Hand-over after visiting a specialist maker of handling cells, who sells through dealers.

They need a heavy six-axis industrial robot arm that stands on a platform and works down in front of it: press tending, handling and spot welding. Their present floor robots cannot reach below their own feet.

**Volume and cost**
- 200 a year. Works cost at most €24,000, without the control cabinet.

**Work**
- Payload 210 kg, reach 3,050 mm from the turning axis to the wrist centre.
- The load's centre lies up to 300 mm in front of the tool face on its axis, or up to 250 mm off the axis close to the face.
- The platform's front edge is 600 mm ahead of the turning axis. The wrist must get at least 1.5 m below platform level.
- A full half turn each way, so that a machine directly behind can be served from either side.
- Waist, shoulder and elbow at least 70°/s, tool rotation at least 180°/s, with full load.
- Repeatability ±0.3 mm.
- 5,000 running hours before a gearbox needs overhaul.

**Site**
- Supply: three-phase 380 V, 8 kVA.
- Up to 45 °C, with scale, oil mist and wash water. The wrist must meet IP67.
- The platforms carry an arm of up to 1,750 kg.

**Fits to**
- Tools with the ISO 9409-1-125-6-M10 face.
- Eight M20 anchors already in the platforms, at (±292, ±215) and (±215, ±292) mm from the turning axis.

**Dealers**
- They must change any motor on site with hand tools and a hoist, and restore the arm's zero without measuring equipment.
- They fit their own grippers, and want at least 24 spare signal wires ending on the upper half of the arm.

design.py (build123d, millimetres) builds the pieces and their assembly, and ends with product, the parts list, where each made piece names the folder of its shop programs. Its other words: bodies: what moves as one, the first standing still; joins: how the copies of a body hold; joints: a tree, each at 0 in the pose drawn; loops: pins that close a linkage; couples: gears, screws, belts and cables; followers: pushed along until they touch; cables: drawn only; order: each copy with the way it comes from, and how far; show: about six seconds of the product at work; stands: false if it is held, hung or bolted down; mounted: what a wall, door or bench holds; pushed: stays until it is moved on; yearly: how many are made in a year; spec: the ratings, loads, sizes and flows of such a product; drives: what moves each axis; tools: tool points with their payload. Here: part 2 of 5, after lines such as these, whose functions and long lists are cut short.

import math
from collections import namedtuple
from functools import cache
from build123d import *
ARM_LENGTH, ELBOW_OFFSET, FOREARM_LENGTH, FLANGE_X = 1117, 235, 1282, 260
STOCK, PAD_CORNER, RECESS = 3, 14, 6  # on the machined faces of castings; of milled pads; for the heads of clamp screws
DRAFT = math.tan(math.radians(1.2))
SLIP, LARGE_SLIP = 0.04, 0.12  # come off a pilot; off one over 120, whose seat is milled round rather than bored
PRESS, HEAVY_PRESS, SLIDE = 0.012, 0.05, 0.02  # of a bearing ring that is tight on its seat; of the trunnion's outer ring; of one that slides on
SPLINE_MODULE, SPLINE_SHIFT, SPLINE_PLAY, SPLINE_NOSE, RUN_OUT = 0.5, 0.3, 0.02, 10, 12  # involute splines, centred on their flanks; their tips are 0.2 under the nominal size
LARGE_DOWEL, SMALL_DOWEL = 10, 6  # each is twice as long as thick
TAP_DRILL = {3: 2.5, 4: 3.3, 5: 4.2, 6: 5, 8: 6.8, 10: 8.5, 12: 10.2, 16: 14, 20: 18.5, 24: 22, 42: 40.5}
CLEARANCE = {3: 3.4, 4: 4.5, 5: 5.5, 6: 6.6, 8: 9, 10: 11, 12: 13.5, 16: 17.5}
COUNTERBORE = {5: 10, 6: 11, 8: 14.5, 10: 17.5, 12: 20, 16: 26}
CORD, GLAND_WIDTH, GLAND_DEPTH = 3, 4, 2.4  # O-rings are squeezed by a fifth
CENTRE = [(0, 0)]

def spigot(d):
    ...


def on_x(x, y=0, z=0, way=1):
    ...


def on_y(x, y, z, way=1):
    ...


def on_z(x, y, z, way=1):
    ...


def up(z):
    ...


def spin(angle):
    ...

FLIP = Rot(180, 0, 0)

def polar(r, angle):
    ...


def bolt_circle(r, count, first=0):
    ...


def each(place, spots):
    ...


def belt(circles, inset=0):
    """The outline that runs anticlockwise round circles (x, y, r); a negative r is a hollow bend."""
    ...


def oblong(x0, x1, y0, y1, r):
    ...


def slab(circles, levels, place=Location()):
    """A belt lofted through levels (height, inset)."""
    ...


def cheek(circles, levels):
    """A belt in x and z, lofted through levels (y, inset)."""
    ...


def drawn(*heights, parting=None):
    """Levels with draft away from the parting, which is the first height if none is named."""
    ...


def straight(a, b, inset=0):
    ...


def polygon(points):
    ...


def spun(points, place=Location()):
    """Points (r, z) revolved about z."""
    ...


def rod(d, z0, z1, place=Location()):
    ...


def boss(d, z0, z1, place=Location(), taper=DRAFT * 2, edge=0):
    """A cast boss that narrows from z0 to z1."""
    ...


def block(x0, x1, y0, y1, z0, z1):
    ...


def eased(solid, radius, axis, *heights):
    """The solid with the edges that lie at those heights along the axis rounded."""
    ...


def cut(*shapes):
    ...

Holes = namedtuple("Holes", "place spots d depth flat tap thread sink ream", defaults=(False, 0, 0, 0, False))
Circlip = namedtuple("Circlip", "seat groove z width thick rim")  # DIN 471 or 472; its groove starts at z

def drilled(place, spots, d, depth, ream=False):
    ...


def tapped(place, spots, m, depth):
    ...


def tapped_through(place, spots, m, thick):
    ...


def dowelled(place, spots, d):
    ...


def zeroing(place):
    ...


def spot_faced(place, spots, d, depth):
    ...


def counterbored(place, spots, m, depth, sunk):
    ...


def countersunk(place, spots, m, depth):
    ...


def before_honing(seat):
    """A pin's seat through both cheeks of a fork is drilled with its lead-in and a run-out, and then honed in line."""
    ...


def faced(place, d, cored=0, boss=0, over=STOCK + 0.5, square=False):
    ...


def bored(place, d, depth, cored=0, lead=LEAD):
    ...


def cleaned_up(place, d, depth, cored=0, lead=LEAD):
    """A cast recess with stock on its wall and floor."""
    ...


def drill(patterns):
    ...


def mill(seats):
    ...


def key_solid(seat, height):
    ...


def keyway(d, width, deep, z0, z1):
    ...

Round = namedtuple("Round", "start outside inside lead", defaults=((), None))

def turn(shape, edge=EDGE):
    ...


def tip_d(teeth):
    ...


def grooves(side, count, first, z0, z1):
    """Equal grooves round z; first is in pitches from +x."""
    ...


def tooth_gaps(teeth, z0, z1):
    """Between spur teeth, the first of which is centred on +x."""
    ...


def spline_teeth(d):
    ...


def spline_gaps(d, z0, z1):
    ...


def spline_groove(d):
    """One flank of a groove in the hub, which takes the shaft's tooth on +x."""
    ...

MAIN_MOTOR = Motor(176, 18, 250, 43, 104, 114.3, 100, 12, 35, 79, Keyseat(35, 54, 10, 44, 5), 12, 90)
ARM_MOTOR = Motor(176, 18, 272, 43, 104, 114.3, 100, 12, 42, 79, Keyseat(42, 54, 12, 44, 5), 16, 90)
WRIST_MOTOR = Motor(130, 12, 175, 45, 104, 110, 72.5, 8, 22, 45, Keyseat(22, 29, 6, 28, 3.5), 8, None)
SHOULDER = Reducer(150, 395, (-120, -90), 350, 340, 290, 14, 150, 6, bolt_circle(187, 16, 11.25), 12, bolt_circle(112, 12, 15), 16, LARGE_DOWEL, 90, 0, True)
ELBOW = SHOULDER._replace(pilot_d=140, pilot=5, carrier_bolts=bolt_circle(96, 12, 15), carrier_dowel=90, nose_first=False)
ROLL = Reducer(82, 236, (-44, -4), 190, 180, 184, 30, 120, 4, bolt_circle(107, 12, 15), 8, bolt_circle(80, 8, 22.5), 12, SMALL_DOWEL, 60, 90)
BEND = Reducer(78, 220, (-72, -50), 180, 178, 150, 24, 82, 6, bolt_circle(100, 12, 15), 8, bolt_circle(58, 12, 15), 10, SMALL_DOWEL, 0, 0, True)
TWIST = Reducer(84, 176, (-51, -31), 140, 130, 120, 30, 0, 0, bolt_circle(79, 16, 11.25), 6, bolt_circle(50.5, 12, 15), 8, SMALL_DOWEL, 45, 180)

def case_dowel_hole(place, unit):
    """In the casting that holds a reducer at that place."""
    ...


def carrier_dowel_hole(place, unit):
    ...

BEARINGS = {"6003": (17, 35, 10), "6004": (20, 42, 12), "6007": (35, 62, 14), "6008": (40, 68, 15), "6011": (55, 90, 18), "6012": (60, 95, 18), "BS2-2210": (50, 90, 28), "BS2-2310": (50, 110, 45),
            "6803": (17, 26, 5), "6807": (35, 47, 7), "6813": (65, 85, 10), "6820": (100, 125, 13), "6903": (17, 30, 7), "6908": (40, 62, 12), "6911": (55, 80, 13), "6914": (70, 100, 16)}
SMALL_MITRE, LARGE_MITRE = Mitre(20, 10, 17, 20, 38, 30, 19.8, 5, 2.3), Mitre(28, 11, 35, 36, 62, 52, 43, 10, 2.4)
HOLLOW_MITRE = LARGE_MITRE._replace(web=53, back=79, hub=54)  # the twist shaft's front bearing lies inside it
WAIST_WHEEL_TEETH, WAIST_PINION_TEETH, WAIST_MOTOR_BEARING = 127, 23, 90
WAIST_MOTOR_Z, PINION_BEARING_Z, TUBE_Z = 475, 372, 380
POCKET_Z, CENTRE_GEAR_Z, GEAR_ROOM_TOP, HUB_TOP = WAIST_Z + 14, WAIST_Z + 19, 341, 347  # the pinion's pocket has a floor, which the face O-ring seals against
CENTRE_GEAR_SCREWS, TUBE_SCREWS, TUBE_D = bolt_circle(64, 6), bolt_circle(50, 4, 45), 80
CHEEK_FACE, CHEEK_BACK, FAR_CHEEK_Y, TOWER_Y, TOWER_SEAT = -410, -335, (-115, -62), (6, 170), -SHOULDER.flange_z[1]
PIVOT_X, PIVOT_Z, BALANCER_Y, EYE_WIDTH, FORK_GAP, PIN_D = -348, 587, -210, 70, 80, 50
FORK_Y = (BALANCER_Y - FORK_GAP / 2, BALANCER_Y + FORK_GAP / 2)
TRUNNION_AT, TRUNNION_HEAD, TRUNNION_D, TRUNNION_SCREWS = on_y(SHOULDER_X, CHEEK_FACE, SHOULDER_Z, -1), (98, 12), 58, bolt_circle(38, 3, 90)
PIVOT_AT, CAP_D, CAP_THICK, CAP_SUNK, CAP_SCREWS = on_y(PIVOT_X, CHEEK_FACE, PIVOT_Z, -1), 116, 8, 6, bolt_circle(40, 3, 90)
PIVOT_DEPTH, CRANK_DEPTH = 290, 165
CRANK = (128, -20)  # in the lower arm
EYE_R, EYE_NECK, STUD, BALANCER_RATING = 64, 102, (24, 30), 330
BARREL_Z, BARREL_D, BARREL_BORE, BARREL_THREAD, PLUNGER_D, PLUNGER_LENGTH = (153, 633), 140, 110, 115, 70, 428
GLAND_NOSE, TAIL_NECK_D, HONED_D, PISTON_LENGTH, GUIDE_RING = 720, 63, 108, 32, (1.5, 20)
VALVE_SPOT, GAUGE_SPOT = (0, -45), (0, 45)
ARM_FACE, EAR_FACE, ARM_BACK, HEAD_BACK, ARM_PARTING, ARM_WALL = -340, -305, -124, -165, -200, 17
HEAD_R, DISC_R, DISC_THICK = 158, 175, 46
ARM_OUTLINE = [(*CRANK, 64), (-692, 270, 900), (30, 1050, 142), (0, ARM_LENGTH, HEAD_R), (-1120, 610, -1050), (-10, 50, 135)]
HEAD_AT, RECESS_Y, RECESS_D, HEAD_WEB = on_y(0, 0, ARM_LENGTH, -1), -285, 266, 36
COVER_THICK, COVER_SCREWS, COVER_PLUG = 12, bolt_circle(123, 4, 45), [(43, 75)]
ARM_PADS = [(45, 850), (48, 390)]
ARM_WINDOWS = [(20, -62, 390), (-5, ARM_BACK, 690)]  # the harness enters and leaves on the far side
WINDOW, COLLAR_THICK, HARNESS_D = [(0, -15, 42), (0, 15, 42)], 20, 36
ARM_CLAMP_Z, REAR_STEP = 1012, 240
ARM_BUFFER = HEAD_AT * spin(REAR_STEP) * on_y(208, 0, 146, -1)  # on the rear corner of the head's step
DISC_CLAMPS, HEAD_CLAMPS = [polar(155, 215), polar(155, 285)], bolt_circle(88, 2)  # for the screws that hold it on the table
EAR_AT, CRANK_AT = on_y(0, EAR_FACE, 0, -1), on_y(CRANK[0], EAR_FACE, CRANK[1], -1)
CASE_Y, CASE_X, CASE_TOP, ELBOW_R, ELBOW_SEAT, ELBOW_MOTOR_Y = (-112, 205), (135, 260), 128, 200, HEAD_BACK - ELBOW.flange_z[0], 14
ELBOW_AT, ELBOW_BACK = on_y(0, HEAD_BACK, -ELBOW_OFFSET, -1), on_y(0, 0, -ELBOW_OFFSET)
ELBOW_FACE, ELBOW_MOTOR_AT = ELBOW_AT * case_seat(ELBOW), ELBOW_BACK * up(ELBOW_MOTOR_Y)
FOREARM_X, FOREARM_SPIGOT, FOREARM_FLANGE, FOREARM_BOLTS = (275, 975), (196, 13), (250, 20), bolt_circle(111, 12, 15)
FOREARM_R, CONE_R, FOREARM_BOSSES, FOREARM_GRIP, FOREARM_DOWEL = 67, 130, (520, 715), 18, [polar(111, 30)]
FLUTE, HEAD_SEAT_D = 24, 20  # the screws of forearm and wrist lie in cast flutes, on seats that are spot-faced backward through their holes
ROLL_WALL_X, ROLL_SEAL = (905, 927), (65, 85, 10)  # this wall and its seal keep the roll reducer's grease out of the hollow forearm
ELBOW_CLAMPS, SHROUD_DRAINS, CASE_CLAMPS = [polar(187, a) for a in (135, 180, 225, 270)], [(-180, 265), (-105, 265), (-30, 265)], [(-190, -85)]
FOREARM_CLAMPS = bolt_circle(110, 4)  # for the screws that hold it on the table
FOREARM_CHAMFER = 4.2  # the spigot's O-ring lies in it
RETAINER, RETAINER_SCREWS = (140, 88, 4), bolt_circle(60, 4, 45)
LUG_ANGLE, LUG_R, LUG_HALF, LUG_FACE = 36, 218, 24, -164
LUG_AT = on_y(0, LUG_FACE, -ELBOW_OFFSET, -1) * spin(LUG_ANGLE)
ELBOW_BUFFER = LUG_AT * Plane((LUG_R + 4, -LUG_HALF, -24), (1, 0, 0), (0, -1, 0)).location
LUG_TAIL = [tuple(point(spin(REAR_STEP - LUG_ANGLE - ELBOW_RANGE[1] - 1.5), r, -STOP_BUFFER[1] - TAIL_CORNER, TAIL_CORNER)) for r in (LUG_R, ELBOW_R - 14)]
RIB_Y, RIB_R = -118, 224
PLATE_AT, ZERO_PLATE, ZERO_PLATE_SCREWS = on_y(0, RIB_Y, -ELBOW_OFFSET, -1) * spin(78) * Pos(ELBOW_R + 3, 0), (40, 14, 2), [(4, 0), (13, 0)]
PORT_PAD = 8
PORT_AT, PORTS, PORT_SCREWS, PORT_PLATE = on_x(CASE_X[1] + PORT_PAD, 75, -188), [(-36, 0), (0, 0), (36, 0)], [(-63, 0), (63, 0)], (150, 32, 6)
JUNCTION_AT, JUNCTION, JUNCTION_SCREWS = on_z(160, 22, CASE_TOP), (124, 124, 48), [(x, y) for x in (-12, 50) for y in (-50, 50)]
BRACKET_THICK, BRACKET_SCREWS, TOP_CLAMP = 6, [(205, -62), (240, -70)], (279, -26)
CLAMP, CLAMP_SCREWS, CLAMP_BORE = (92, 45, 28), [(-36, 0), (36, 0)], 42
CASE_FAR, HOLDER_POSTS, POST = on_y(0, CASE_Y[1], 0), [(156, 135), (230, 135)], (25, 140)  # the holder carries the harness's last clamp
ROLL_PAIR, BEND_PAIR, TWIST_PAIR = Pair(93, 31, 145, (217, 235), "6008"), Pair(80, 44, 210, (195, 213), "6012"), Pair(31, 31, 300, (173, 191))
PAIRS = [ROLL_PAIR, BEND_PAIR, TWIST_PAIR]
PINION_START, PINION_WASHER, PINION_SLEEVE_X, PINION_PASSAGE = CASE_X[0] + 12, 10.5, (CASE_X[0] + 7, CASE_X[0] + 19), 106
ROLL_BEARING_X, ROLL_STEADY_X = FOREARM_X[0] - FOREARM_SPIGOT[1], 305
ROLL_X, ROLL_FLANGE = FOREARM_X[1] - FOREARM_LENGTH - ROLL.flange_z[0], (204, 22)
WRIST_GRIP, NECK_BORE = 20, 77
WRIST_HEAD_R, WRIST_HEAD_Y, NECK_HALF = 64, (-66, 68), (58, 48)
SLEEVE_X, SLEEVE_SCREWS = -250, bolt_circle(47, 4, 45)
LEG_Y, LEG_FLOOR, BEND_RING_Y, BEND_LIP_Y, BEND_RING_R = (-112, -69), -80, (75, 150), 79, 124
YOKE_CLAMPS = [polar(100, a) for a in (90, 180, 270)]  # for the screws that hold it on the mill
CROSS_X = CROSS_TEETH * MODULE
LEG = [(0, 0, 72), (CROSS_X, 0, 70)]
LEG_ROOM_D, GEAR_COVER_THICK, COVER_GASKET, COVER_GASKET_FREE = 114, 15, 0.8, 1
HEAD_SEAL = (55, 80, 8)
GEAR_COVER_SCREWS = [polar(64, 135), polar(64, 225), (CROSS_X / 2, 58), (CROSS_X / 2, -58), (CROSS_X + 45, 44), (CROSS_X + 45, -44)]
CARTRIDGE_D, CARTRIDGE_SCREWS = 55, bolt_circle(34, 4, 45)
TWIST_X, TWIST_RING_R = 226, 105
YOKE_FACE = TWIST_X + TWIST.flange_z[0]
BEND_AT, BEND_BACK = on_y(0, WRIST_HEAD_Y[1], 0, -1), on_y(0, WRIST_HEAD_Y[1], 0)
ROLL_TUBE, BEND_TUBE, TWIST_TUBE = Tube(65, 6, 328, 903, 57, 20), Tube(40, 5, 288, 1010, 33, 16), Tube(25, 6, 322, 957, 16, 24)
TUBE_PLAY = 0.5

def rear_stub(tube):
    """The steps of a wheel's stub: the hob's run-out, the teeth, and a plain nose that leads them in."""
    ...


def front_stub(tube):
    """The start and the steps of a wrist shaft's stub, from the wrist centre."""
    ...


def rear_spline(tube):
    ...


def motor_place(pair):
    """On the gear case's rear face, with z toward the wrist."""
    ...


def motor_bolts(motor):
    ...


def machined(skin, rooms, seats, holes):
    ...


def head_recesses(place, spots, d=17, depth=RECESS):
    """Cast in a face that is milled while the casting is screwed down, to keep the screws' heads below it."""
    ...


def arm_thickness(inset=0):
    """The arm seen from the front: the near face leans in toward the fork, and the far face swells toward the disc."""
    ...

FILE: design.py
@cache
def lower_arm_skin():
    with BuildPart() as skin:
        add(cheek(ARM_OUTLINE, drawn(ARM_FACE - 10, ARM_PARTING, 0, parting=ARM_PARTING)))
        add(arm_thickness(), mode=Mode.INTERSECT)
        rims = [e for e in skin.edges() if abs(e.tangent_at(0.5).Y) < 0.5 and abs(e.center().Y - ARM_PARTING) > 50]
        sideways = lambda e: sum(abs(f.normal_at(e.position_at(0.5)).Y) > 0.5 for f in skin.faces() if e in f.edges()) == 1
        rims = [e for e in rims if sideways(e)]
        near = [e for e in rims if e.center().Y < ARM_PARTING]
        add(skin.solid().fillet(22, near), mode=Mode.REPLACE)
        rims = [e for e in skin.edges() if e.center().Y > ARM_PARTING + 50 and sideways(e)]
        fillet(rims, 10)
        # the head steps back from the elbow housing; the step's two corners are the elbow's stops
        step = [(0, 0), polar(400, LUG_ANGLE - 85), (400, 400), (-400, 400), polar(400, REAR_STEP)]
        cut(Solid.extrude(polygon(step), (0, 0, -100)).moved(HEAD_AT * up(-HEAD_BACK + STOCK)), boss(380, -HEAD_BACK + STOCK, 60, HEAD_AT, taper=-DRAFT))
        add(boss(272, -HEAD_BACK + STOCK + 2, -HEAD_BACK - STOCK, HEAD_AT))
        add(spun([(0, -DISC_THICK), (DISC_R - 12, -DISC_THICK), (DISC_R, -DISC_THICK + 12), (DISC_R - 1, STOCK), (0, STOCK)], on_y(0, 0, 0)))
        x, y, z = ARM_WINDOWS[0]
        add(slab(WINDOW, [(-64, -18), (0, -16)], on_y(x, y, z)))  # brings the lower window's rim level
        add(boss(CAP_D + 6, -30, STOCK, CRANK_AT))
        add(boss(112, -30, STOCK, EAR_AT))
        add(boss(44, -20, 12, on_x(200, BALANCER_Y - 14, 82), edge=3))
        for x, z in ARM_PADS:
            add(eased(cheek([(x - 44, z, 21), (x + 44, z, 21)], [(ARM_FACE + 14, 0), (ARM_FACE - 4, 3)]), 2, Axis.Y, ARM_FACE - 4))
        cut(*head_recesses(on_y(0, 0, 0), [(x, -z) for x, z in DISC_CLAMPS], 25, 9), *head_recesses(on_y(0, HEAD_BACK, ARM_LENGTH), HEAD_CLAMPS, 25, 9))
    return skin.part


FORK_ROOF = [(-200, 360), (230, 22)]


@cache
def lower_arm_rooms():
    (x0, z0), (x1, z1) = FORK_ROOF
    with BuildPart() as fork:
        add(cheek([(x1 + 30, -150, 20), (x1 + 30, z1 - 42, 20), (x0 - 30, z0 - 5, 20), (x0 - 30, -150, 20)], straight(*FORK_Y)))
    with BuildPart() as hollow:
        add(cheek(ARM_OUTLINE, straight(ARM_FACE, 0, ARM_WALL + 2)))
        add(arm_thickness(ARM_WALL + 2), mode=Mode.INTERSECT)
        cut(cheek([(x1 + 60, -150, 20), (x1 + 60, z1 - 38, 20), (x0 - 60, z0 + 36, 20), (x0 - 60, -150, 20)], straight(ARM_FACE, FORK_Y[1] + 22)))
        cut(rod(420, -200, -HEAD_BACK + HEAD_WEB, HEAD_AT), *(block(*x, HEAD_BACK - HEAD_WEB, 0, 905, 1000) for x in ((100, 200), (-130, -70))))
        cut(rod(420, -RECESS_Y - COVER_THICK - 18, 400, HEAD_AT) & block(-300, 300, -400, 0, 965, 1400))
        cut(rod(92, FORK_Y[1], FORK_Y[1] + 50, on_y(CRANK[0], 0, CRANK[1])), rod(2 * DISC_R, -DISC_THICK - 4, 0, on_y(0, 0, 0)))
        add(rod(226, -HEAD_BACK + HEAD_WEB, -RECESS_Y, HEAD_AT))
        add(spun([(0, -RECESS_Y - COVER_THICK + STOCK), (RECESS_D / 2 - STOCK, -RECESS_Y - COVER_THICK + STOCK), (RECESS_D / 2 - STOCK, -RECESS_Y),
                  (RECESS_D / 2 + 2, -RECESS_Y), (RECESS_D / 2 + 4, -ARM_FACE + 1), (0, -ARM_FACE + 1)], HEAD_AT))
        add(cheek([(14, 956, 56), (10, 1030, 68)], [(ARM_FACE - 1, 0), (RECESS_Y + 1, 2)]))
        add(cheek([(14, 952, 48), (14, 945, 48)], straight(RECESS_Y - 4, -230)))
        add([slab(WINDOW, straight(-40, 70), on_y(x, ARM_BACK, z)) for x, _, z in ARM_WINDOWS])
    return [hollow.part, fork.part]


EAR_SEAT = BEARINGS["BS2-2210"][2]
ARM_NEAR = [cleaned_up(HEAD_AT * up(-RECESS_Y), RECESS_D, COVER_THICK, 220, 0), faced(CRANK_AT, CAP_D + 8), faced(EAR_AT, 114),
            bored(EAR_AT, 90 - HEAVY_PRESS, EAR_SEAT), bored(EAR_AT * up(-EAR_SEAT), 82, 4, lead=0)]
CRANK_SEAT = bored(CRANK_AT, PIN_D, CRANK_DEPTH, lead=0)
ARM_FAR = [faced(on_y(0, 0, 0), 2 * DISC_R + 2), bored(on_y(0, 0, 0), SHOULDER.pilot_d, 7),
           faced(on_y(0, HEAD_BACK, ARM_LENGTH), 276, over=STOCK + 0.2), bored(on_y(0, HEAD_BACK, ARM_LENGTH), ELBOW.pilot_d, 6)]
ARM_TOOLING = drilled(on_y(0, -DISC_THICK, 0, -1), DISC_CLAMPS, 8, DISC_THICK) + drilled(HEAD_AT * up(-HEAD_BACK + HEAD_WEB), HEAD_CLAMPS, 8, HEAD_WEB)
ARM_EYE_BOLT = on_x(212, BALANCER_Y - 14, 82)  # takes an eye bolt while the arm is hung in; a plug keeps its thread clean
ARM_HOLES = (tapped(on_y(0, 0, 0), SHOULDER.carrier_bolts, 16, 32) + counterbored(HEAD_AT * up(-HEAD_BACK + HEAD_WEB), ELBOW.carrier_bolts, 16, HEAD_WEB, 1)
             + tapped(HEAD_AT * up(-RECESS_Y - COVER_THICK), COVER_SCREWS, 6, 12) + before_honing(CRANK_SEAT) + tapped(CRANK_AT, CAP_SCREWS, 6, 14)
             + tapped(on_y(0, ARM_FACE - 4, 0, -1), [(x + dx, z) for x, z in ARM_PADS for dx in (-19, 11)], 8, 12) + tapped(ARM_EYE_BOLT, CENTRE, 16, 18) + tapped(ARM_BUFFER, CENTRE, 8, 14)
             + carrier_dowel_hole(on_y(0, 0, 0, -1), SHOULDER) + carrier_dowel_hole(HEAD_AT * up(-HEAD_BACK), ELBOW)
             + zeroing(on_z(0, -18, -DISC_R, -1)) + zeroing(on_x(-HEAD_R, ARM_PARTING + 12, ARM_LENGTH, -1)))


def make_lower_arm():
    return machined(lower_arm_skin(), lower_arm_rooms(), ARM_NEAR + ARM_FAR + [CRANK_SEAT], ARM_TOOLING + ARM_HOLES)


# ---------------------------------------------------------------- elbow housing
@cache
def elbow_housing_skin():
    rear, front, top = CASE_X[0] - STOCK, CASE_X[1], CASE_TOP
    with BuildPart() as skin:
        outline = [(front - 45, -282, 45), (front - 32, top - 32, 32), (rear + 32, top - 32, 32), (rear + 32, -356, 32)]
        case = cheek(outline, [(CASE_Y[0], 26), *drawn(CASE_Y[0] + 24, 0, CASE_Y[1], parting=0)])
        add(eased(case, 10, Axis.Y, *CASE_Y, CASE_Y[0] + 24))
        add(slab(oblong(-184, 100, -top + 2, 146, 20), straight(0, 30), on_x(rear)))
        add(slab(oblong(134, 258, -80, 92, 10), drawn(top - 18, top)))
        # the reducer's ring, the web and the rib that shroud its flange, and the lug of the elbow's stop
        add(eased(cheek([(190, -150, 40), (180, 60, 40), (140, 24, 85), (60, -60, 40)], straight(CASE_Y[0] - 2, CASE_Y[0] + 12)), 5, Axis.Y, CASE_Y[0] - 2))
        add(cheek([(170, -280, 45), (170, -120, 45), (100, -200, 45)], straight(ELBOW_SEAT, ELBOW_MOTOR_Y - 6)))
        sector = Solid.extrude(polygon([(0, 0), polar(400, LUG_ANGLE), polar(400, 84)]), (0, 0, 100)).moved(on_y(0, CASE_Y[0] + 12, -ELBOW_OFFSET, -1))
        add(eased(rod(2 * RIB_R, RIB_Y, CASE_Y[0] + 12, ELBOW_BACK), 4, Axis.Y, RIB_Y) & sector)
        add(slab([(LUG_R + 18, -LUG_HALF + 12, 12), (LUG_R + 6, LUG_HALF - 10, 18), *LUG_TAIL, (ELBOW_R - 14, -LUG_HALF + 12, 12)], straight(-62, 0), LUG_AT))
        cut(rod(2 * ELBOW_R, LUG_FACE - 1, ELBOW_SEAT - STOCK, ELBOW_BACK))
        add(spun([(0, ELBOW_SEAT - STOCK), (ELBOW_R + 1, ELBOW_SEAT - STOCK), (ELBOW_R, 2), (ELBOW_R - 6, 8), (140, 10), (132, ELBOW_MOTOR_Y + STOCK), (0, ELBOW_MOTOR_Y + STOCK)], ELBOW_BACK))
        add(boss(FOREARM_FLANGE[0] + 4, front - 40, FOREARM_X[0] + STOCK, on_x(0), taper=DRAFT))
        add(eased(slab(oblong(-104, 104, -44, 44, 22), drawn(-PORT_PAD - 4, 0), PORT_AT), 3, Axis.X, PORT_AT.position.X))
    return skin.part


@cache
def elbow_housing_rooms():
    with BuildPart() as gears:
        add(slab([(0, 0, 99), (-126, 74, 56), (-126, -56, 56), (31, -54, 55)], straight(CASE_X[0] + 24, CASE_X[1] - 20), on_x(0)))
        add(rod(FOREARM_SPIGOT[0] - 2 * STOCK, CASE_X[1] - 21, FOREARM_X[0] + STOCK, on_x(0)))
        add([rod(WRIST_MOTOR.spigot - 2 * STOCK, -STOCK, 25, motor_place(pair)) for pair in PAIRS])
        add(rod(PINION_PASSAGE + 6, 24, BEND_PAIR.x[0] - CASE_X[0] + 4, motor_place(BEND_PAIR)))
    with BuildPart() as reducer:
        add(eased(rod(ELBOW.seat_d - 2 * STOCK, ELBOW_SEAT - STOCK - 1, ELBOW_MOTOR_Y - 24, ELBOW_BACK), 6, Axis.Y, ELBOW_MOTOR_Y - 24))
        add(rod(108, -40, STOCK, ELBOW_MOTOR_AT))
        add(head_recesses(ELBOW_FACE, ELBOW_CLAMPS))
    # the shroud round the elbow motor is open to the rear and the far side
    shroud = cheek([(CASE_X[1] - 48, -270, 28), (CASE_X[1] - 40, -172, 20), (110, -172, 20), (110, -346, 20), (160, -342, 20)], [(CASE_Y[1] + 1, 0), (ELBOW_MOTOR_Y + STOCK + 1, 3)])
    pocket = cheek([(223, -280, 18), (223, -140, 18), (170, -134, 12)], [(ELBOW_MOTOR_Y + STOCK + 6, 0), (CASE_Y[0] + 24, 3)])
    return [gears.part, reducer.part, shroud + (pocket - rod(2 * ELBOW_R + 26, CASE_Y[0], 30, ELBOW_BACK))]


ELBOW_NEAR = [faced(ELBOW_FACE, 2 * ELBOW_R - 2, 340), bored(ELBOW_FACE, ELBOW.seat_d, 26, 340)]
ELBOW_FAR = [faced(ELBOW_MOTOR_AT, 252, 104), bored(ELBOW_MOTOR_AT, ARM_MOTOR.spigot, 10, 104)]
ELBOW_FRONT = [faced(on_x(FOREARM_X[0]), 256, 186), bored(on_x(FOREARM_X[0]), FOREARM_SPIGOT[0], 36, 186, FOREARM_CHAMFER)]
ELBOW_REAR = [seat for pair in PAIRS for seat in (faced(motor_place(pair) * FLIP, WRIST_MOTOR.square + 4, 100, square=True),
                                                 bored(motor_place(pair) * FLIP, WRIST_MOTOR.spigot, PINION_SLEEVE_X[1] - CASE_X[0] if pair.steady else 8, 100))]
ELBOW_REAR += [bored(motor_place(BEND_PAIR) * up(PINION_SLEEVE_X[1] - CASE_X[0]) * FLIP, PINION_PASSAGE, 6, 100, 0)]
ELBOW_RING_TOOLING = drilled(ELBOW_FACE * up(-RECESS), ELBOW_CLAMPS, 9, 50)
ELBOW_CASE_TOOLING = drilled(on_x(CASE_X[1]), SHROUD_DRAINS, 9, 30) + drilled(on_x(CASE_X[1]), CASE_CLAMPS, 9, 64) + drilled(on_x(CASE_X[0] - STOCK) * Pos(*CASE_CLAMPS[0]) * FLIP, CENTRE, 9, 64)
CASE_PLUGS, ELBOW_PLUGS = [(225, 60), (225, -56)], [(0, 112), (-112, 0)]
ELBOW_HOLES = (tapped(ELBOW_FACE, ELBOW.case_bolts, 12, 28) + tapped_through(ELBOW_MOTOR_AT, motor_bolts(ARM_MOTOR), 12, 24)
               + case_dowel_hole(ELBOW_AT, ELBOW) + dowelled(on_x(FOREARM_X[0]), FOREARM_DOWEL, LARGE_DOWEL) + zeroing(on_x(-ELBOW_R, ELBOW_SEAT + 30, -ELBOW_OFFSET, -1))
               + tapped(on_x(FOREARM_X[0]), FOREARM_BOLTS, 12, 25) + [h for pair in PAIRS for h in tapped(motor_place(pair) * FLIP, motor_bolts(WRIST_MOTOR), 8, 16)]
               + tapped(JUNCTION_AT, JUNCTION_SCREWS, 5, 9) + tapped(up(CASE_TOP), BRACKET_SCREWS, 8, 12) + drilled(PORT_AT, PORTS, 25, 31) + tapped(PORT_AT, PORT_SCREWS, 6, 12)
               + drilled(LUG_AT, [(LUG_R, 10)], 18, 30) + tapped(ELBOW_BUFFER, CENTRE, 10, 14) + tapped(PLATE_AT, ZERO_PLATE_SCREWS, 3, 8)
               + tapped_through(CASE_FAR, CASE_PLUGS, 12, 24) + tapped_through(ELBOW_MOTOR_AT, ELBOW_PLUGS, 12, 24) + tapped(CASE_FAR, HOLDER_POSTS, 8, 16)
               + drilled(up(CASE_TOP) * Pos(*TOP_CLAMP), CLAMP_SCREWS[:1], 8, 3))  # room under the tip of the top clamp's rear screw


def make_elbow_housing():
    return machined(elbow_housing_skin(), elbow_housing_rooms(), ELBOW_NEAR + ELBOW_FAR + ELBOW_FRONT + ELBOW_REAR, ELBOW_RING_TOOLING + ELBOW_CASE_TOOLING + ELBOW_HOLES)


# ---------------------------------------------------------------- forearm
def shell_of_revolution(points, radii):
    """Points (r, x) with their corners rounded by radii, revolved about x."""
    section = polygon([(x, r) for r, x in points])
    for (r, x), radius in zip(points, radii):
        if radius:
            section = section.fillet_2d(radius, [section.vertices().sort_by_distance((x, r, 0))[0]])
    return Solid.revolve(section, 360, Axis.X).moved(Rot(90, 0, 0))


def flutes(x, spots, length, lean):
    """Cast gullies for screw heads. They start at x, and lean in toward the axis as they run forward."""
    place = lambda a, b: on_x(x) * Pos(a, b) * spin(math.degrees(math.atan2(b, a)))
    return [shape for spot in spots for shape in (rod(FLUTE, 0, 30, place(*spot)), rod(FLUTE - 1, 4, length, place(*spot) * Rot(0, -lean, 0)))]


@cache
def forearm_skin():
    root, tip = FOREARM_X
    spigot, flange = FOREARM_SPIGOT[0] / 2 + STOCK, root + FOREARM_FLANGE[1]
    with BuildPart() as skin:
        add(shell_of_revolution([(0, ROLL_BEARING_X - STOCK), (spigot, ROLL_BEARING_X - STOCK), (spigot, root - STOCK), (FOREARM_FLANGE[0] / 2, root - STOCK), (FOREARM_FLANGE[0] / 2, flange),
                                 (112, flange + 3), (FOREARM_R + 4, 375), (FOREARM_R, 480), (FOREARM_R, 828), (CONE_R, 915), (CONE_R, tip + STOCK), (0, tip + STOCK)],
                                (0, 0, 0, 0, 3, 6, 150, 300, 40, 12, 0, 0)))
        add([boss(36, 50, 87, Pos(x, 0, 0), taper=0.08, edge=2) for x in FOREARM_BOSSES])
        # a pad on each side of the cone
        add([slab(oblong(-30, 30, -36, 36, 6), [(-30, -4), (0, 0)], Pos(868, way * 103, 0) * Rot(0, 0, way * 36) * on_y(0, 0, 0, way)) for way in (1, -1)])
        gullies = flutes(root + FOREARM_GRIP + 2, FOREARM_BOLTS, 100, 13)
        cut(*gullies[::2])
        cut(*gullies[1::2])
        cut(*head_recesses(on_x(tip), FOREARM_CLAMPS), *head_recesses(on_x(root, way=-1), FOREARM_CLAMPS))
    return skin.part


@cache
def forearm_rooms():
    root, tip = FOREARM_X
    seat = ROLL.seat_d / 2 - STOCK
    hub, (back, front) = ROLL_STEADY_X + 14, ROLL_WALL_X
    return [shell_of_revolution([(0, ROLL_BEARING_X - STOCK), (39, ROLL_BEARING_X - STOCK), (39, hub), (55, hub), (57, 296), (82, 296), (FOREARM_R - 13, 362), (FOREARM_R - 13, 832), (seat + 12, back),
                                 (37, back), (37, front + STOCK), (seat + 8, front + STOCK), (seat + 8, 944), (seat, 950), (seat, tip + STOCK), (0, tip + STOCK)],
                                (0, 0, 0, 4, 5, 6, 100, 40, 6, 0, 0, 4, 4, 0, 0, 0))]


FOREARM_REAR = [faced(on_x(ROLL_BEARING_X, way=-1), 206, 74), faced(on_x(FOREARM_X[0], way=-1), 254, boss=spigot(FOREARM_SPIGOT[0]), over=FOREARM_SPIGOT[1] + 0.1),
                bored(on_x(ROLL_BEARING_X, way=-1), 100, 16, 74), bored(on_x(ROLL_BEARING_X + 16, way=-1), 85, ROLL_STEADY_X - ROLL_BEARING_X - 1, 74)]
FOREARM_FRONT = [faced(on_x(FOREARM_X[1]), 264, 180), bored(on_x(FOREARM_X[1]), ROLL.seat_d, 26, 180), faced(on_x(ROLL_WALL_X[1]), 110, 70), bored(on_x(ROLL_WALL_X[1]), *ROLL_SEAL[1:], 70)]
FOREARM_TOOLING = drilled(on_x(FOREARM_X[0] + RECESS, way=-1), FOREARM_CLAMPS, 8, 28) + drilled(on_x(FOREARM_X[1] - RECESS), FOREARM_CLAMPS, 8, 92)
FOREARM_BOLT_HOLES = drilled(on_x(FOREARM_X[0] - STOCK, way=-1), FOREARM_BOLTS, CLEARANCE[12], FOREARM_GRIP + STOCK + 4)
FOREARM_HEAD_SEATS = spot_faced(on_x(FOREARM_X[0] + FOREARM_GRIP + 2), FOREARM_BOLTS, HEAD_SEAT_D, 2)
FOREARM_PLUGS = [on_x(938) * spin(angle) * on_x(CONE_R) for angle in (120, 240)]
FOREARM_HOLES = (tapped(on_x(ROLL_BEARING_X, way=-1), RETAINER_SCREWS, 6, 14) + tapped(on_x(FOREARM_X[1]), ROLL.case_bolts, 8, 22) + tapped(up(87), [(x, 0) for x in FOREARM_BOSSES], 10, 16)
                 + dowelled(on_x(FOREARM_X[0]) * Pos(*FOREARM_DOWEL[0]) * FLIP, CENTRE, LARGE_DOWEL) + case_dowel_hole(on_x(FOREARM_LENGTH + ROLL_X), ROLL) + zeroing(on_y(958, CONE_R, 0))
                 + [h for place in FOREARM_PLUGS for h in tapped(place, CENTRE, 12, 16) + drilled(place * up(-20), CENTRE, 6, 12)])


def make_forearm():
    return machined(forearm_skin(), forearm_rooms(), FOREARM_REAR + FOREARM_FRONT, FOREARM_TOOLING + FOREARM_BOLT_HOLES + FOREARM_HEAD_SEATS + FOREARM_HOLES)


# ---------------------------------------------------------------- wrist body
@cache
def wrist_body_skin():
    flange = ROLL_X + ROLL_FLANGE[1]
    rows = [(flange - 4, 72, 72), (-222, 65, 64), (-200, 61, 59), (-178, 59, 53), (-156, *NECK_HALF), (-125, *NECK_HALF), (-90, *NECK_HALF), (-55, *NECK_HALF), (-20, *NECK_HALF)]
    with BuildPart() as skin:
        add(shell_of_revolution([(0, ROLL_X - STOCK), (ROLL_FLANGE[0] / 2, ROLL_X - STOCK), (ROLL_FLANGE[0] / 2, flange - 1), (91, flange + 1), (62, flange + 26), (50, flange + 30), (0, flange + 30)],
                                (0, 0, 3, 6, 0, 0, 0)))
        add(Solid.make_loft([Wire([Edge.make_ellipse(wide, high) if wide > high else Edge.make_circle(wide)]).moved(on_x(x)) for x, wide, high in rows]))
        add(spun([(0, WRIST_HEAD_Y[0] - STOCK), (WRIST_HEAD_R - 8, WRIST_HEAD_Y[0] - STOCK), (WRIST_HEAD_R, WRIST_HEAD_Y[0] + 6), (WRIST_HEAD_R, 26), (77, 42),
                  (77, WRIST_HEAD_Y[1] + STOCK), (0, WRIST_HEAD_Y[1] + STOCK)], on_y(0, 0, 0)))
        add([slab(oblong(-216, -184, -20, 20, 6), drawn(40, 70), on_z(0, 0, 0, way)) for way in (1, -1)])
        add(cheek(oblong(-150, -106, -17, 17, 15), [(-40, 0), (-64, 2)]))
        cut(*(rod(FLUTE - 2, 0, 40, place) for place in each(on_x(ROLL_X + WRIST_GRIP + 2), ROLL.carrier_bolts)))
    return skin.part


@cache
def wrist_body_rooms():
    with BuildPart() as room:
        add(rod(74, WRIST_HEAD_Y[0] - STOCK, WRIST_HEAD_Y[1] + STOCK, on_y(0, 0, 0)))
        add(eased(rod(88, -40, WRIST_HEAD_Y[1] - 11, on_y(0, 0, 0)), 5, Axis.Y, -40))
        add(rod(NECK_BORE - 2 * STOCK, ROLL_X - STOCK, -10, on_x(0)))
    return [room.part]


BODY_REAR = [faced(on_x(ROLL_X, way=-1), 208, 67), bored(on_x(ROLL_X, way=-1), ROLL.pilot_d, SLEEVE_X - ROLL_X, 67), bored(on_x(SLEEVE_X, way=-1), 82, 36, 67)]
BODY_NEAR = [faced(on_y(0, WRIST_HEAD_Y[0], 0, -1), 128, 70), bored(on_y(0, WRIST_HEAD_Y[0], 0, -1), HEAD_SEAL[1] - PRESS, HEAD_SEAL[2] + BEARINGS["6911"][2], 70)]
BODY_FAR = [faced(BEND_BACK, 158, 70), bored(BEND_BACK, BEND.pilot_d, 12, 70)]
NECK_PLUG, HEAD_PLUG = on_y(-128, -64, 0, -1), up(WRIST_HEAD_R)
BODY_BOLT_HOLES = drilled(on_x(ROLL_X, way=-1), ROLL.carrier_bolts, CLEARANCE[12], WRIST_GRIP + 4)
BODY_HEAD_SEATS = spot_faced(on_x(ROLL_X + WRIST_GRIP + 2), ROLL.carrier_bolts, HEAD_SEAT_D, 2)
BODY_HOLES = (drilled(on_x(SLEEVE_X + 36, way=-1), CENTRE, NECK_BORE, 194)  # a core drill, guided in the sleeve's seat, opens the neck into the head
              + tapped(on_x(SLEEVE_X, way=-1), SLEEVE_SCREWS, 5, 12) + tapped(BEND_BACK, BEND.carrier_bolts, 10, 20) + tapped_through(NECK_PLUG, CENTRE, 12, 27) + tapped_through(HEAD_PLUG, CENTRE, 12, 21)
              + [h for way in (1, -1) for h in tapped(on_z(-200, 0, 70 * way, way), CENTRE, 8, 12)]
              + carrier_dowel_hole(on_x(ROLL_X), ROLL) + carrier_dowel_hole(BEND_AT, BEND) + zeroing(on_y(ROLL_X + 10, ROLL_FLANGE[0] / 2, 0)) + zeroing(on_z(0, 55, 77)))


def make_wrist_body():
    return machined(wrist_body_skin(), wrist_body_rooms(), BODY_REAR + BODY_NEAR + BODY_FAR, BODY_BOLT_HOLES + BODY_HEAD_SEATS + BODY_HOLES)


# ---------------------------------------------------------------- yoke
@cache
def yoke_skin():
    front = YOKE_FACE + STOCK
    with BuildPart() as skin:
        add(shell_of_revolution([(0, 70), (10, 70), (TWIST_RING_R, 138), (TWIST_RING_R, front), (0, front)], (0, 0, 6, 0, 0)))
        add(rod(70, LEG_Y[1] - 2, 36, on_y(CROSS_X, 0, 0)))
        add(cheek(LEG, straight(LEG_Y[0] - STOCK, LEG_Y[1])))
        add(eased(rod(2 * BEND_RING_R, *BEND_RING_Y, on_y(0, 0, 0)), 5, Axis.Y, *BEND_RING_Y))
        add(eased(cheek([(0, 0, BEND_RING_R - 4), (YOKE_FACE - 14, -80, 12), (YOKE_FACE - 14, 80, 12)], straight(BEND_RING_Y[0] + 2, 108)), 4, Axis.Y, 108))
        add(cheek(oblong(142, YOKE_FACE - 3, -88, 88, 8), straight(40, BEND_RING_Y[0] + 6)))
        cut(spun([(0, LEG_Y[1]), (WRIST_HEAD_R + 4, LEG_Y[1]), (WRIST_HEAD_R + 4, 24), (81, 40), (81, BEND_RING_Y[0]), (0, BEND_RING_Y[0])], on_y(0, 0, 0)))
    return skin.part


@cache
def yoke_rooms():
    with BuildPart() as twist:
        add(rod(TWIST.seat_d - 2 * STOCK, 138, YOKE_FACE + STOCK, on_x(0)))
        add(rod(60, CROSS_X, 140, on_x(0)))
    with BuildPart() as bend:
        add(rod(BEND.nose_d + 6, BEND_RING_Y[0] - 1, BEND_RING_Y[1], on_y(0, 0, 0)))
        add(rod(BEND.seat_d - 2 * STOCK, BEND_LIP_Y + STOCK, BEND_RING_Y[1], on_y(0, 0, 0)))
        add(rod(215, WRIST_HEAD_Y[1] - BEND.flange_z[1] + STOCK, BEND_RING_Y[1] + 1, on_y(0, 0, 0)))
    with BuildPart() as leg:
        add([rod(LEG_ROOM_D - 2 * STOCK, LEG_Y[0] - STOCK, LEG_FLOOR - STOCK, on_y(x, 0, 0)) for x in (0, CROSS_X)])
    return [twist.part, bend.part, leg.part]


LEG_AT = on_y(0, LEG_Y[0], 0, -1)
CARTRIDGES = [on_y(x, LEG_FLOOR, 0, -1) for x in (0, CROSS_X)]
YOKE_NEAR = ([faced(LEG_AT * Pos(CROSS_X / 2, 0), 252)] + [cleaned_up(LEG_AT * Pos(x, 0), LEG_ROOM_D, LEG_FLOOR - LEG_Y[0], lead=0) for x in (0, CROSS_X)]
             + [bored(CARTRIDGES[0], CARTRIDGE_D, 12), bored(CARTRIDGES[1], CARTRIDGE_D, 68)])
YOKE_FAR = [cleaned_up(on_y(0, BEND_RING_Y[1], 0), 221, BEND_RING_Y[1] - WRIST_HEAD_Y[1] + BEND.flange_z[1], 170), cleaned_up(BEND_BACK * up(-BEND.flange_z[1]), BEND.seat_d, WRIST_HEAD_Y[1] - BEND.flange_z[1] - BEND_LIP_Y, 152)]
YOKE_FRONT = [faced(on_x(YOKE_FACE), 214, 130), bored(on_x(YOKE_FACE), TWIST.seat_d, 22, 130)]
YOKE_TOOLING = drilled(on_y(0, BEND_RING_Y[0], 0, -1), YOKE_CLAMPS, 6.6, 48)

YOKE_PLUGS, LEG_PLUG = [on_z(146, 0, way * TWIST_RING_R, way) for way in (1, -1)], on_z(0, sum(LEG_Y) / 2 - 6, LEG[0][2])
YOKE_HOLES = (tapped(BEND_BACK * up(-BEND.flange_z[1]), BEND.case_bolts, 8, 22) + tapped(on_x(YOKE_FACE), TWIST.case_bolts, 6, 17) + tapped(LEG_AT, GEAR_COVER_SCREWS, 5, 12)
              + [h for place in CARTRIDGES for h in tapped_through(place, CARTRIDGE_SCREWS, 5, 11)] + [h for place in YOKE_PLUGS for h in tapped(place, CENTRE, 12, 16) + drilled(place * up(-20), CENTRE, 6, 20)]
              + tapped_through(LEG_PLUG, CENTRE, 12, 15) + case_dowel_hole(BEND_AT, BEND) + case_dowel_hole(on_x(TWIST_X), TWIST)
              + zeroing(on_z(0, 100, BEND_RING_R)) + zeroing(on_z(YOKE_FACE - 10, 0, TWIST_RING_R)))


def make_yoke():
    return machined(yoke_skin(), yoke_rooms(), YOKE_NEAR + YOKE_FAR + YOKE_FRONT, YOKE_TOOLING + YOKE_HOLES)


# ================================================================ turned pieces, each about its own z
def turned(shape, holes=(), keyseats=(), slots=(), teeth=None, spline=None, circlips=()):
    with BuildPart() as piece:
        turn(shape)
        drill(holes)
        for seat in keyseats:
            cut(key_solid(seat, 10))
        for slot in slots:
            cut(keyway(*slot))
        for clip in circlips:
            cut(circlip_groove(clip))
        gaps = tooth_gaps(*teeth) if teeth else []
        gaps += spline_gaps(*spline) if spline else []
        if gaps:
            cut(*gaps)
    return piece.part


def circlip_groove(clip):
    return rod(max(clip.groove, clip.seat + 1), clip.z, clip.z + clip.width) - rod(min(clip.groove, clip.seat - 1), clip.z, clip.z + clip.width)


def end_hole(z, m, way=1):
    return tapped(on_z(0, 0, z, way), CENTRE, m, 2 * m + 2)


# ---------------------------------------------------------------- waist drive
SLEEVE_TOP = CENTRE_GEAR_Z + 3
CENTRE_GEAR = Round(0, [(tip_d(WAIST_WHEEL_TEETH), 28), (107, 32), (100 + PRESS, 45)], [(150, 3), (84, 45)])
CENTRE_GEAR_TEETH = (WAIST_WHEEL_TEETH, 0, 28)
CENTRE_GEAR_HOLES = spot_faced(up(28), CENTRE_GEAR_SCREWS, COUNTERBORE[8], 9) + drilled(up(28), CENTRE_GEAR_SCREWS, CLEARANCE[8], 25)
CENTRE_GEAR_CLAMPS = drilled(up(28), bolt_circle(102, 4), 9, 28)  # it is held by these on the mill and in the furnace
WAIST_PINION_CUT, WAIST_PINION_KEYWAY, PINION_SCREW_Z = (WAIST_PINION_TEETH, CENTRE_GEAR_Z - 1, CENTRE_GEAR_Z + 29), (35, 10, 3.3, 398, 460), CENTRE_GEAR_Z + 12
WAIST_PINION = Round(WAIST_PINION_CUT[1], [(tip_d(WAIST_PINION_TEETH), WAIST_PINION_CUT[2]), (40, 366), (55 + PRESS, PINION_BEARING_Z + 18), (62, 460)],
                     [(20, PINION_SCREW_Z), (13.5, WAIST_MOTOR_Z - MAIN_MOTOR.shaft_length), (35, 460)])
TUBE_GLAND = -14  # its O-ring closes the waist's grease room at the top
CABLE_TUBE = Round(-276, [(TUBE_D - 0.2, TUBE_GLAND - GLAND_WIDTH / 2), (TUBE_D - 2 * GLAND_DEPTH, TUBE_GLAND + GLAND_WIDTH / 2), (TUBE_D - 0.2, 0), (116, 6)], [(70, 6)])
CABLE_TUBE_HOLES = drilled(up(6), TUBE_SCREWS, CLEARANCE[6], 6)


def make_centre_gear():
    return turned(CENTRE_GEAR, CENTRE_GEAR_HOLES + CENTRE_GEAR_CLAMPS, teeth=CENTRE_GEAR_TEETH)


def make_waist_pinion():
    return turned(WAIST_PINION, slots=[WAIST_PINION_KEYWAY], teeth=WAIST_PINION_CUT)


def make_cable_tube():
    return turned(CABLE_TUBE, CABLE_TUBE_HOLES)


# ---------------------------------------------------------------- pivots and balancer
TRUNNION = Round(CHEEK_FACE - EAR_FACE - EAR_SEAT, [(50 - SLIDE, CHEEK_FACE - EAR_FACE), (TRUNNION_D - SLIP, -TRUNNION_HEAD[1]), (TRUNNION_HEAD[0], 0)])
TRUNNION_HOLES = countersunk(up(0), TRUNNION_SCREWS, 8, TRUNNION_HEAD[1])
PIN_CAP = Round(0, [(CAP_D, CAP_THICK)])
PIN_CAP_HOLES = countersunk(up(CAP_THICK), CAP_SCREWS, 6, CAP_THICK)
PIVOT_PIN, CRANK_PIN = (Round(0.5 - depth, [(PIN_D - SLIDE, -0.2)]) for depth in (PIVOT_DEPTH, CRANK_DEPTH))
PIN_PULLER, PIN_DOWEL, PIN_DOWEL_Z = tapped(up(-0.2), CENTRE, 12, 24), [(16, 0)], -8  # the dowel keeps a pin from turning under its cap
PIN_DOWEL_HOLE, CAP_DOWEL_HOLE = drilled(up(-0.2), PIN_DOWEL, SMALL_DOWEL, 10, ream=True), drilled(FLIP, PIN_DOWEL, SMALL_DOWEL + 0.2, 4.5)
PLUG_THREAD, PLUG_PILOT, PLUG_GROOVE = 26, 18, (102.4, 5.4)
BARREL = Round(BARREL_Z[0], [(BARREL_D, BARREL_Z[1])], [(BARREL_THREAD, BARREL_Z[0] + PLUG_THREAD + 4), (BARREL_BORE, BARREL_Z[0] + 50), (HONED_D, BARREL_Z[1] - 50),
                                                      (BARREL_BORE, BARREL_Z[1] - PLUG_THREAD - 4), (BARREL_THREAD, BARREL_Z[1])])


def plug_steps(z, way):
    """Relief, thread and pilot with its O-ring groove, from the flange at z into the barrel, as (d, near z, far z)."""
    pilot = BARREL_BORE - 0.1
    runs = [(111, 5), (BARREL_THREAD, PLUG_THREAD), (pilot, PLUG_THREAD + 11 - PLUG_GROOVE[1] / 2), (PLUG_GROOVE[0], PLUG_THREAD + 11 + PLUG_GROOVE[1] / 2), (pilot, PLUG_THREAD + PLUG_PILOT)]
    return [(d, z + way * a, z + way * b) for (d, b), a in zip(runs, [0] + [b for _, b in runs])]


TAIL = Round(EYE_NECK - STUD[1], [(STUD[0], EYE_NECK - 5), (STUD[0] - 3, EYE_NECK), (TAIL_NECK_D, BARREL_Z[0] - 20), (BARREL_D, BARREL_Z[0]), *((d, far) for d, _, far in plug_steps(BARREL_Z[0], 1))])
VALVE_AT = on_z(0, 0, BARREL_Z[0] - 20, -1)
TAIL_HOLES = tapped(VALVE_AT, [VALVE_SPOT, GAUGE_SPOT], 10, 12) + drilled(VALVE_AT * up(-12), [VALVE_SPOT, GAUGE_SPOT], 6, 54) + drilled(VALVE_AT, bolt_circle(54, 2), 8, 10)  # the last two take a pin spanner

# From the gas outward the gland holds a seal, a guide ring, a chamber of oil, a guide ring, a seal and a wiper, each in a closed groove
GLAND_START, GLAND_FLANGE, GLAND_BORE = BARREL_Z[1] - PLUG_THREAD - PLUG_PILOT, BARREL_Z[1] + 24, PLUNGER_D + 0.6
ROD_SEAL, WIPER, GUIDE_D = (80, 12), (78, 6), PLUNGER_D + 2 * GUIDE_RING[0]
ROD_SEALS_Z, GUIDES_Z, OIL_Z, WIPER_Z = (GLAND_START + 6, GLAND_NOSE - 30), (GLAND_START + 23, GLAND_NOSE - 66), (BARREL_Z[1] + 6, BARREL_Z[1] + 18), GLAND_NOSE - 11
GLAND_GROOVES = sorted([*((z, *ROD_SEAL) for z in ROD_SEALS_Z), *((z, GUIDE_D, GUIDE_RING[1]) for z in GUIDES_Z), (OIL_Z[0], ROD_SEAL[0], OIL_Z[1] - OIL_Z[0]), (WIPER_Z, *WIPER)])
GLAND = Round(GLAND_START, [*((d, near) for d, near, _ in plug_steps(BARREL_Z[1], -1)[::-1]), (BARREL_D, GLAND_FLANGE), (96, GLAND_NOSE)],
              [*(step for z, d, width in GLAND_GROOVES for step in ((GLAND_BORE, z), (d, z + width))), (GLAND_BORE, GLAND_NOSE)])
OIL_PLUGS = [on_x(way * BARREL_D / 2, 0, sum(OIL_Z) / 2, way) for way in (1, -1)]
GLAND_HOLES = ([h for place in OIL_PLUGS for h in tapped(place, CENTRE, 12, 16) + drilled(place * up(-20), CENTRE, 6, 12)]
               + drilled(up(GLAND_FLANGE), bolt_circle(59, 2, 90), 8, 10))  # these two take a pin spanner

# The plunger is hollow, and holds a fifth of the gas. The piston is screwed into it, and is pierced, so that it only guides the plunger's far end in the barrel
PLUNGER_END, PLUNGER_BORE, PISTON_SPIGOT, PISTON_THREAD, PISTON_BORE = -EYE_NECK - PLUNGER_LENGTH, (50, 400), (54, 6), (52, 26), 36
PISTON_START, PISTON_PILOT_Z, PISTON_TOP = PLUNGER_END - PISTON_LENGTH, PLUNGER_END + PISTON_SPIGOT[1], PLUNGER_END + PISTON_THREAD[1]
PISTON_GUIDE_Z, PISTON_THREAD_Z = PISTON_START + 6, PISTON_PILOT_Z + 4
PLUNGER = Round(PLUNGER_END, [(PLUNGER_D, -EYE_NECK), (STUD[0] - 3, 5 - EYE_NECK), (STUD[0], STUD[1] - EYE_NECK)],
                [(PISTON_SPIGOT[0], PISTON_PILOT_Z), (PISTON_THREAD[0], PISTON_TOP + 4), (PLUNGER_BORE[0], PLUNGER_END + PLUNGER_BORE[1]), (0, STUD[1] - EYE_NECK)], (3, 10))
TOMMY_HOLE = drilled(on_x(PLUNGER_D / 2, 0, -EYE_NECK - 12), CENTRE, 10, 14)
PISTON = Round(PISTON_START, [(HONED_D - 0.6, PISTON_GUIDE_Z), (HONED_D - 2 * GUIDE_RING[0], PISTON_GUIDE_Z + GUIDE_RING[1]), (HONED_D - 0.6, PLUNGER_END),
                              (spigot(PISTON_SPIGOT[0]), PISTON_PILOT_Z - 1), (PISTON_THREAD[0] - 3, PISTON_THREAD_Z), (PISTON_THREAD[0], PISTON_TOP)], [(PISTON_BORE, PISTON_TOP)])
PISTON_HOLES = drilled(up(PLUNGER_END), bolt_circle(43, 6), 10, PISTON_LENGTH)  # two of them take a pin spanner

# Each eye has a spherical roller bearing, pressed in to a shoulder and kept by a circlip
EYE_BEARING = "BS2-2310"
EYE_BORE, EYE_RING = BEARINGS[EYE_BEARING][1:]
EYE_OUTLINE, EYE_SEAT = [(0, 0, EYE_R), (EYE_NECK - 4, -30, 4), (EYE_NECK - 4, 30, 4)], (EYE_WIDTH + EYE_RING) / 2
EYE_SEATS = [bored(up(EYE_WIDTH / 2), EYE_BORE - HEAVY_PRESS, EYE_SEAT, 28), bored(up(-EYE_WIDTH / 2) * FLIP, EYE_BORE - 12, EYE_WIDTH - EYE_SEAT + 1, 28, 0)]
EYE_CLIP, EYE_SPACER = Circlip(EYE_BORE, 112.6, EYE_RING / 2, 2.65, 2.5, 105), (PIN_D + 0.5, 60, (FORK_GAP - EYE_RING) / 2 - 0.1)  # the spacers are faced to suit the cast forks
EYE_HOLES = [Holes(on_x(EYE_NECK), CENTRE, TAP_DRILL[STUD[0]], STUD[1] + 6, tap=STUD[0], thread=STUD[1] + 3)]


def make_trunnion():
    return turned(TRUNNION, TRUNNION_HOLES)


def make_pin_cap():
    return turned(PIN_CAP, PIN_CAP_HOLES + CAP_DOWEL_HOLE)


def make_pivot_pin():
    return turned(PIVOT_PIN, PIN_PULLER + PIN_DOWEL_HOLE)


def make_crank_pin():
    return turned(CRANK_PIN, PIN_PULLER + PIN_DOWEL_HOLE)


def make_balancer_barrel():
    return turned(BARREL)


def make_balancer_tail():
    return turned(TAIL, TAIL_HOLES)


def make_balancer_gland():
    return turned(GLAND, GLAND_HOLES)


def make_plunger():
    return turned(PLUNGER, TOMMY_HOLE)


def make_piston():
    return turned(PISTON, PISTON_HOLES)


def make_balancer_eye():
    with BuildPart() as eye:
        extrude(Face(belt(EYE_OUTLINE)), EYE_WIDTH / 2, both=True)
        mill(EYE_SEATS)
        cut(circlip_groove(EYE_CLIP))
        drill(EYE_HOLES)
    return eye.part


# ---------------------------------------------------------------- elbow gears, with z along the forearm
# Each wheel runs on two bearings, in the forearm or in the next larger wheel. The rear inner rings are pressed on, and circlips keep the wheels from walking aft; the steady bearings float.
BEND_WHEEL_BEARING_X, TWIST_WHEEL_BEARING_X, BEND_STEADY_X, TWIST_STEADY_X = ROLL_PAIR.x[0] + 4, BEND_PAIR.x[0] + 4, 268, 245
ROLL_CLIPS = [Circlip(70, 67, ROLL_BEARING_X + 16, 2.65, 2.5, 79), Circlip(62, 65, BEND_WHEEL_BEARING_X - 2.15, 2.15, 2, 54)]
BEND_CLIP = Circlip(42, 44.5, TWIST_WHEEL_BEARING_X - 1.85, 1.85, 1.75, 36)
ROLL_WHEEL = Round(ROLL_PAIR.x[0], [(tip_d(ROLL_PAIR.wheel), ROLL_PAIR.x[1]), (79, ROLL_BEARING_X), (70 + PRESS, ROLL_BEARING_X + 22), (69, ROLL_STEADY_X), (65 + PRESS, ROLL_STEADY_X + 11), *rear_stub(ROLL_TUBE)],
                   [(62 - PRESS, BEND_WHEEL_BEARING_X + 12), (50, BEND_STEADY_X), (47 - PRESS, BEND_STEADY_X + 7), (44, rear_stub(ROLL_TUBE)[-1][1])])
ROLL_WHEEL_HOLES, BEND_WHEEL_HOLES = (drilled(up(pair.x[1]), RETAINER_SCREWS, 18, 18) for pair in PAIRS[:2])  # the driver reaches the retainer's screws through these
BEND_WHEEL = Round(BEND_PAIR.x[0], [(tip_d(BEND_PAIR.wheel), BEND_PAIR.x[1]), (46.5, BEND_WHEEL_BEARING_X), (40 + PRESS, BEND_WHEEL_BEARING_X + 14), (39, BEND_STEADY_X - 1), (35 - SLIDE, BEND_STEADY_X + 8), *rear_stub(BEND_TUBE)],
                   [(42 - PRESS, TWIST_WHEEL_BEARING_X + 12), (32, TWIST_STEADY_X), (30 - PRESS, TWIST_STEADY_X + 7), (22, rear_stub(BEND_TUBE)[-1][1])])
TWIST_WHEEL = Round(TWIST_PAIR.x[0], [(tip_d(TWIST_PAIR.wheel), TWIST_PAIR.x[1]), (26.5, TWIST_WHEEL_BEARING_X), (20 + PRESS, TWIST_WHEEL_BEARING_X + 14), (19, TWIST_STEADY_X - 1), (17 - SLIDE, TWIST_STEADY_X + 8),
                                      (16, TWIST_TUBE.start - RUN_OUT), *rear_stub(TWIST_TUBE)])


def steady_x(pair):
    """Where the bearing behind a pinion's teeth starts."""
    return pair.x[0] - 3 - BEARINGS[pair.steady][2]


def pinion_shape(pair):
    hub = [(42, pair.x[0])]
    if pair.steady:
        journal = BEARINGS[pair.steady][0]
        hub = [(min(42, journal - 1), steady_x(pair)), (journal + PRESS, pair.x[0] - 3), (journal + 7, pair.x[0])]
    return Round(PINION_START, [*hub, (tip_d(pair.pinion), pair.x[1])], [(WRIST_MOTOR.shaft, pair.x[1] - PINION_WASHER), (30, pair.x[1])])


def pinion_keyway(pair):
    return WRIST_MOTOR.shaft, 6, 2.8, PINION_START, pair.x[1]


def pinion(pair):
    return turned(pinion_shape(pair), slots=[pinion_keyway(pair)], teeth=(pair.pinion, *pair.x))


def pinion_sleeve(pair, outside):
    """It is pressed into the motor's pilot bore, and holds the pinion's bearing."""
    end, seat = pair.x[0] - 2.5, BEARINGS[pair.steady][1]
    return Round(PINION_SLEEVE_X[0], [(WRIST_MOTOR.spigot + HEAVY_PRESS, PINION_SLEEVE_X[1]), (outside, end)], [(seat + 1, steady_x(pair) - 2), (seat, end)])


ROLL_PINION_SLEEVE, BEND_PINION_SLEEVE = pinion_sleeve(ROLL_PAIR, 80), pinion_sleeve(BEND_PAIR, PINION_PASSAGE - 1)


def make_roll_wheel():
    return turned(ROLL_WHEEL, ROLL_WHEEL_HOLES, teeth=(ROLL_PAIR.wheel, *ROLL_PAIR.x), spline=rear_spline(ROLL_TUBE), circlips=ROLL_CLIPS)


def make_bend_wheel():
    return turned(BEND_WHEEL, BEND_WHEEL_HOLES, teeth=(BEND_PAIR.wheel, *BEND_PAIR.x), spline=rear_spline(BEND_TUBE), circlips=[BEND_CLIP])


def make_twist_wheel():
    return turned(TWIST_WHEEL, teeth=(TWIST_PAIR.wheel, *TWIST_PAIR.x), spline=rear_spline(TWIST_TUBE))


def make_roll_pinion():
    return pinion(ROLL_PAIR)


def make_bend_pinion():
    return pinion(BEND_PAIR)


def make_twist_pinion():
    return pinion(TWIST_PAIR)


def make_roll_pinion_sleeve():
    return turned(ROLL_PINION_SLEEVE)


def make_bend_pinion_sleeve():
    return turned(BEND_PINION_SLEEVE)


def tube_mouths(tube):
    """Each end is reamed to the spline's minor diameter, and has a funnel for the stub's nose."""
    return [Holes(on_z(0, 0, z, way), CENTRE, tube.spline - 2, tube.grip + SPLINE_NOSE + 6, sink=tube.spline + 3, ream=True) for z, way in ((tube.start, -1), (tube.end, 1))]


def tube_splines(tube):
    return [(tube.start, tube.start + tube.grip + TUBE_PLAY), (tube.end - tube.grip - TUBE_PLAY, tube.end)]


def drive_tube(tube):
    with BuildPart() as piece:
        add(rod(tube.d, tube.start, tube.end))
        cut(rod(tube.d - 2 * tube.wall, tube.start, tube.end))
        drill(tube_mouths(tube))
        cut(*(groove for ends in tube_splines(tube) for groove in grooves(spline_groove(tube.spline), spline_teeth(tube.spline), 0, *ends)))
    return piece.part


def make_roll_tube():
    return drive_tube(ROLL_TUBE)


def make_bend_tube():
    return drive_tube(BEND_TUBE)


def make_twist_tube():
    return drive_tube(TWIST_TUBE)


# ---------------------------------------------------------------- wrist shafts, from the wrist centre
(BEND_STUB_X, BEND_STUB), (TWIST_STUB_X, TWIST_STUB) = front_stub(BEND_TUBE), front_stub(TWIST_TUBE)
BEND_BEARINGS_X, TWIST_BEARINGS_X = (-246, -HOLLOW_MITRE.back - 14), (BEND_STUB_X, -SMALL_MITRE.back - 10)
SHAFT_SLEEVE = Round(SLEEVE_X - 6, [(106, SLEEVE_X), (82 - SLIP, SLEEVE_X + 34), (74, -HOLLOW_MITRE.back)],
                     [(62 - PRESS, BEND_BEARINGS_X[0] + 14), (54, BEND_BEARINGS_X[1]), (62 - PRESS, -HOLLOW_MITRE.back)])
SHAFT_SLEEVE_HOLES = drilled(on_z(0, 0, SLEEVE_X - 6, -1), SLEEVE_SCREWS, CLEARANCE[5], 6)
BEND_SHAFT = Round(BEND_STUB_X, [*BEND_STUB, (35, -HOLLOW_MITRE.web), (43, -SMALL_MITRE.back)],
                   [(26 - PRESS, TWIST_BEARINGS_X[0] + 5), (22, TWIST_BEARINGS_X[1] - 2), (28, TWIST_BEARINGS_X[1]), (35 - PRESS, -SMALL_MITRE.back)])
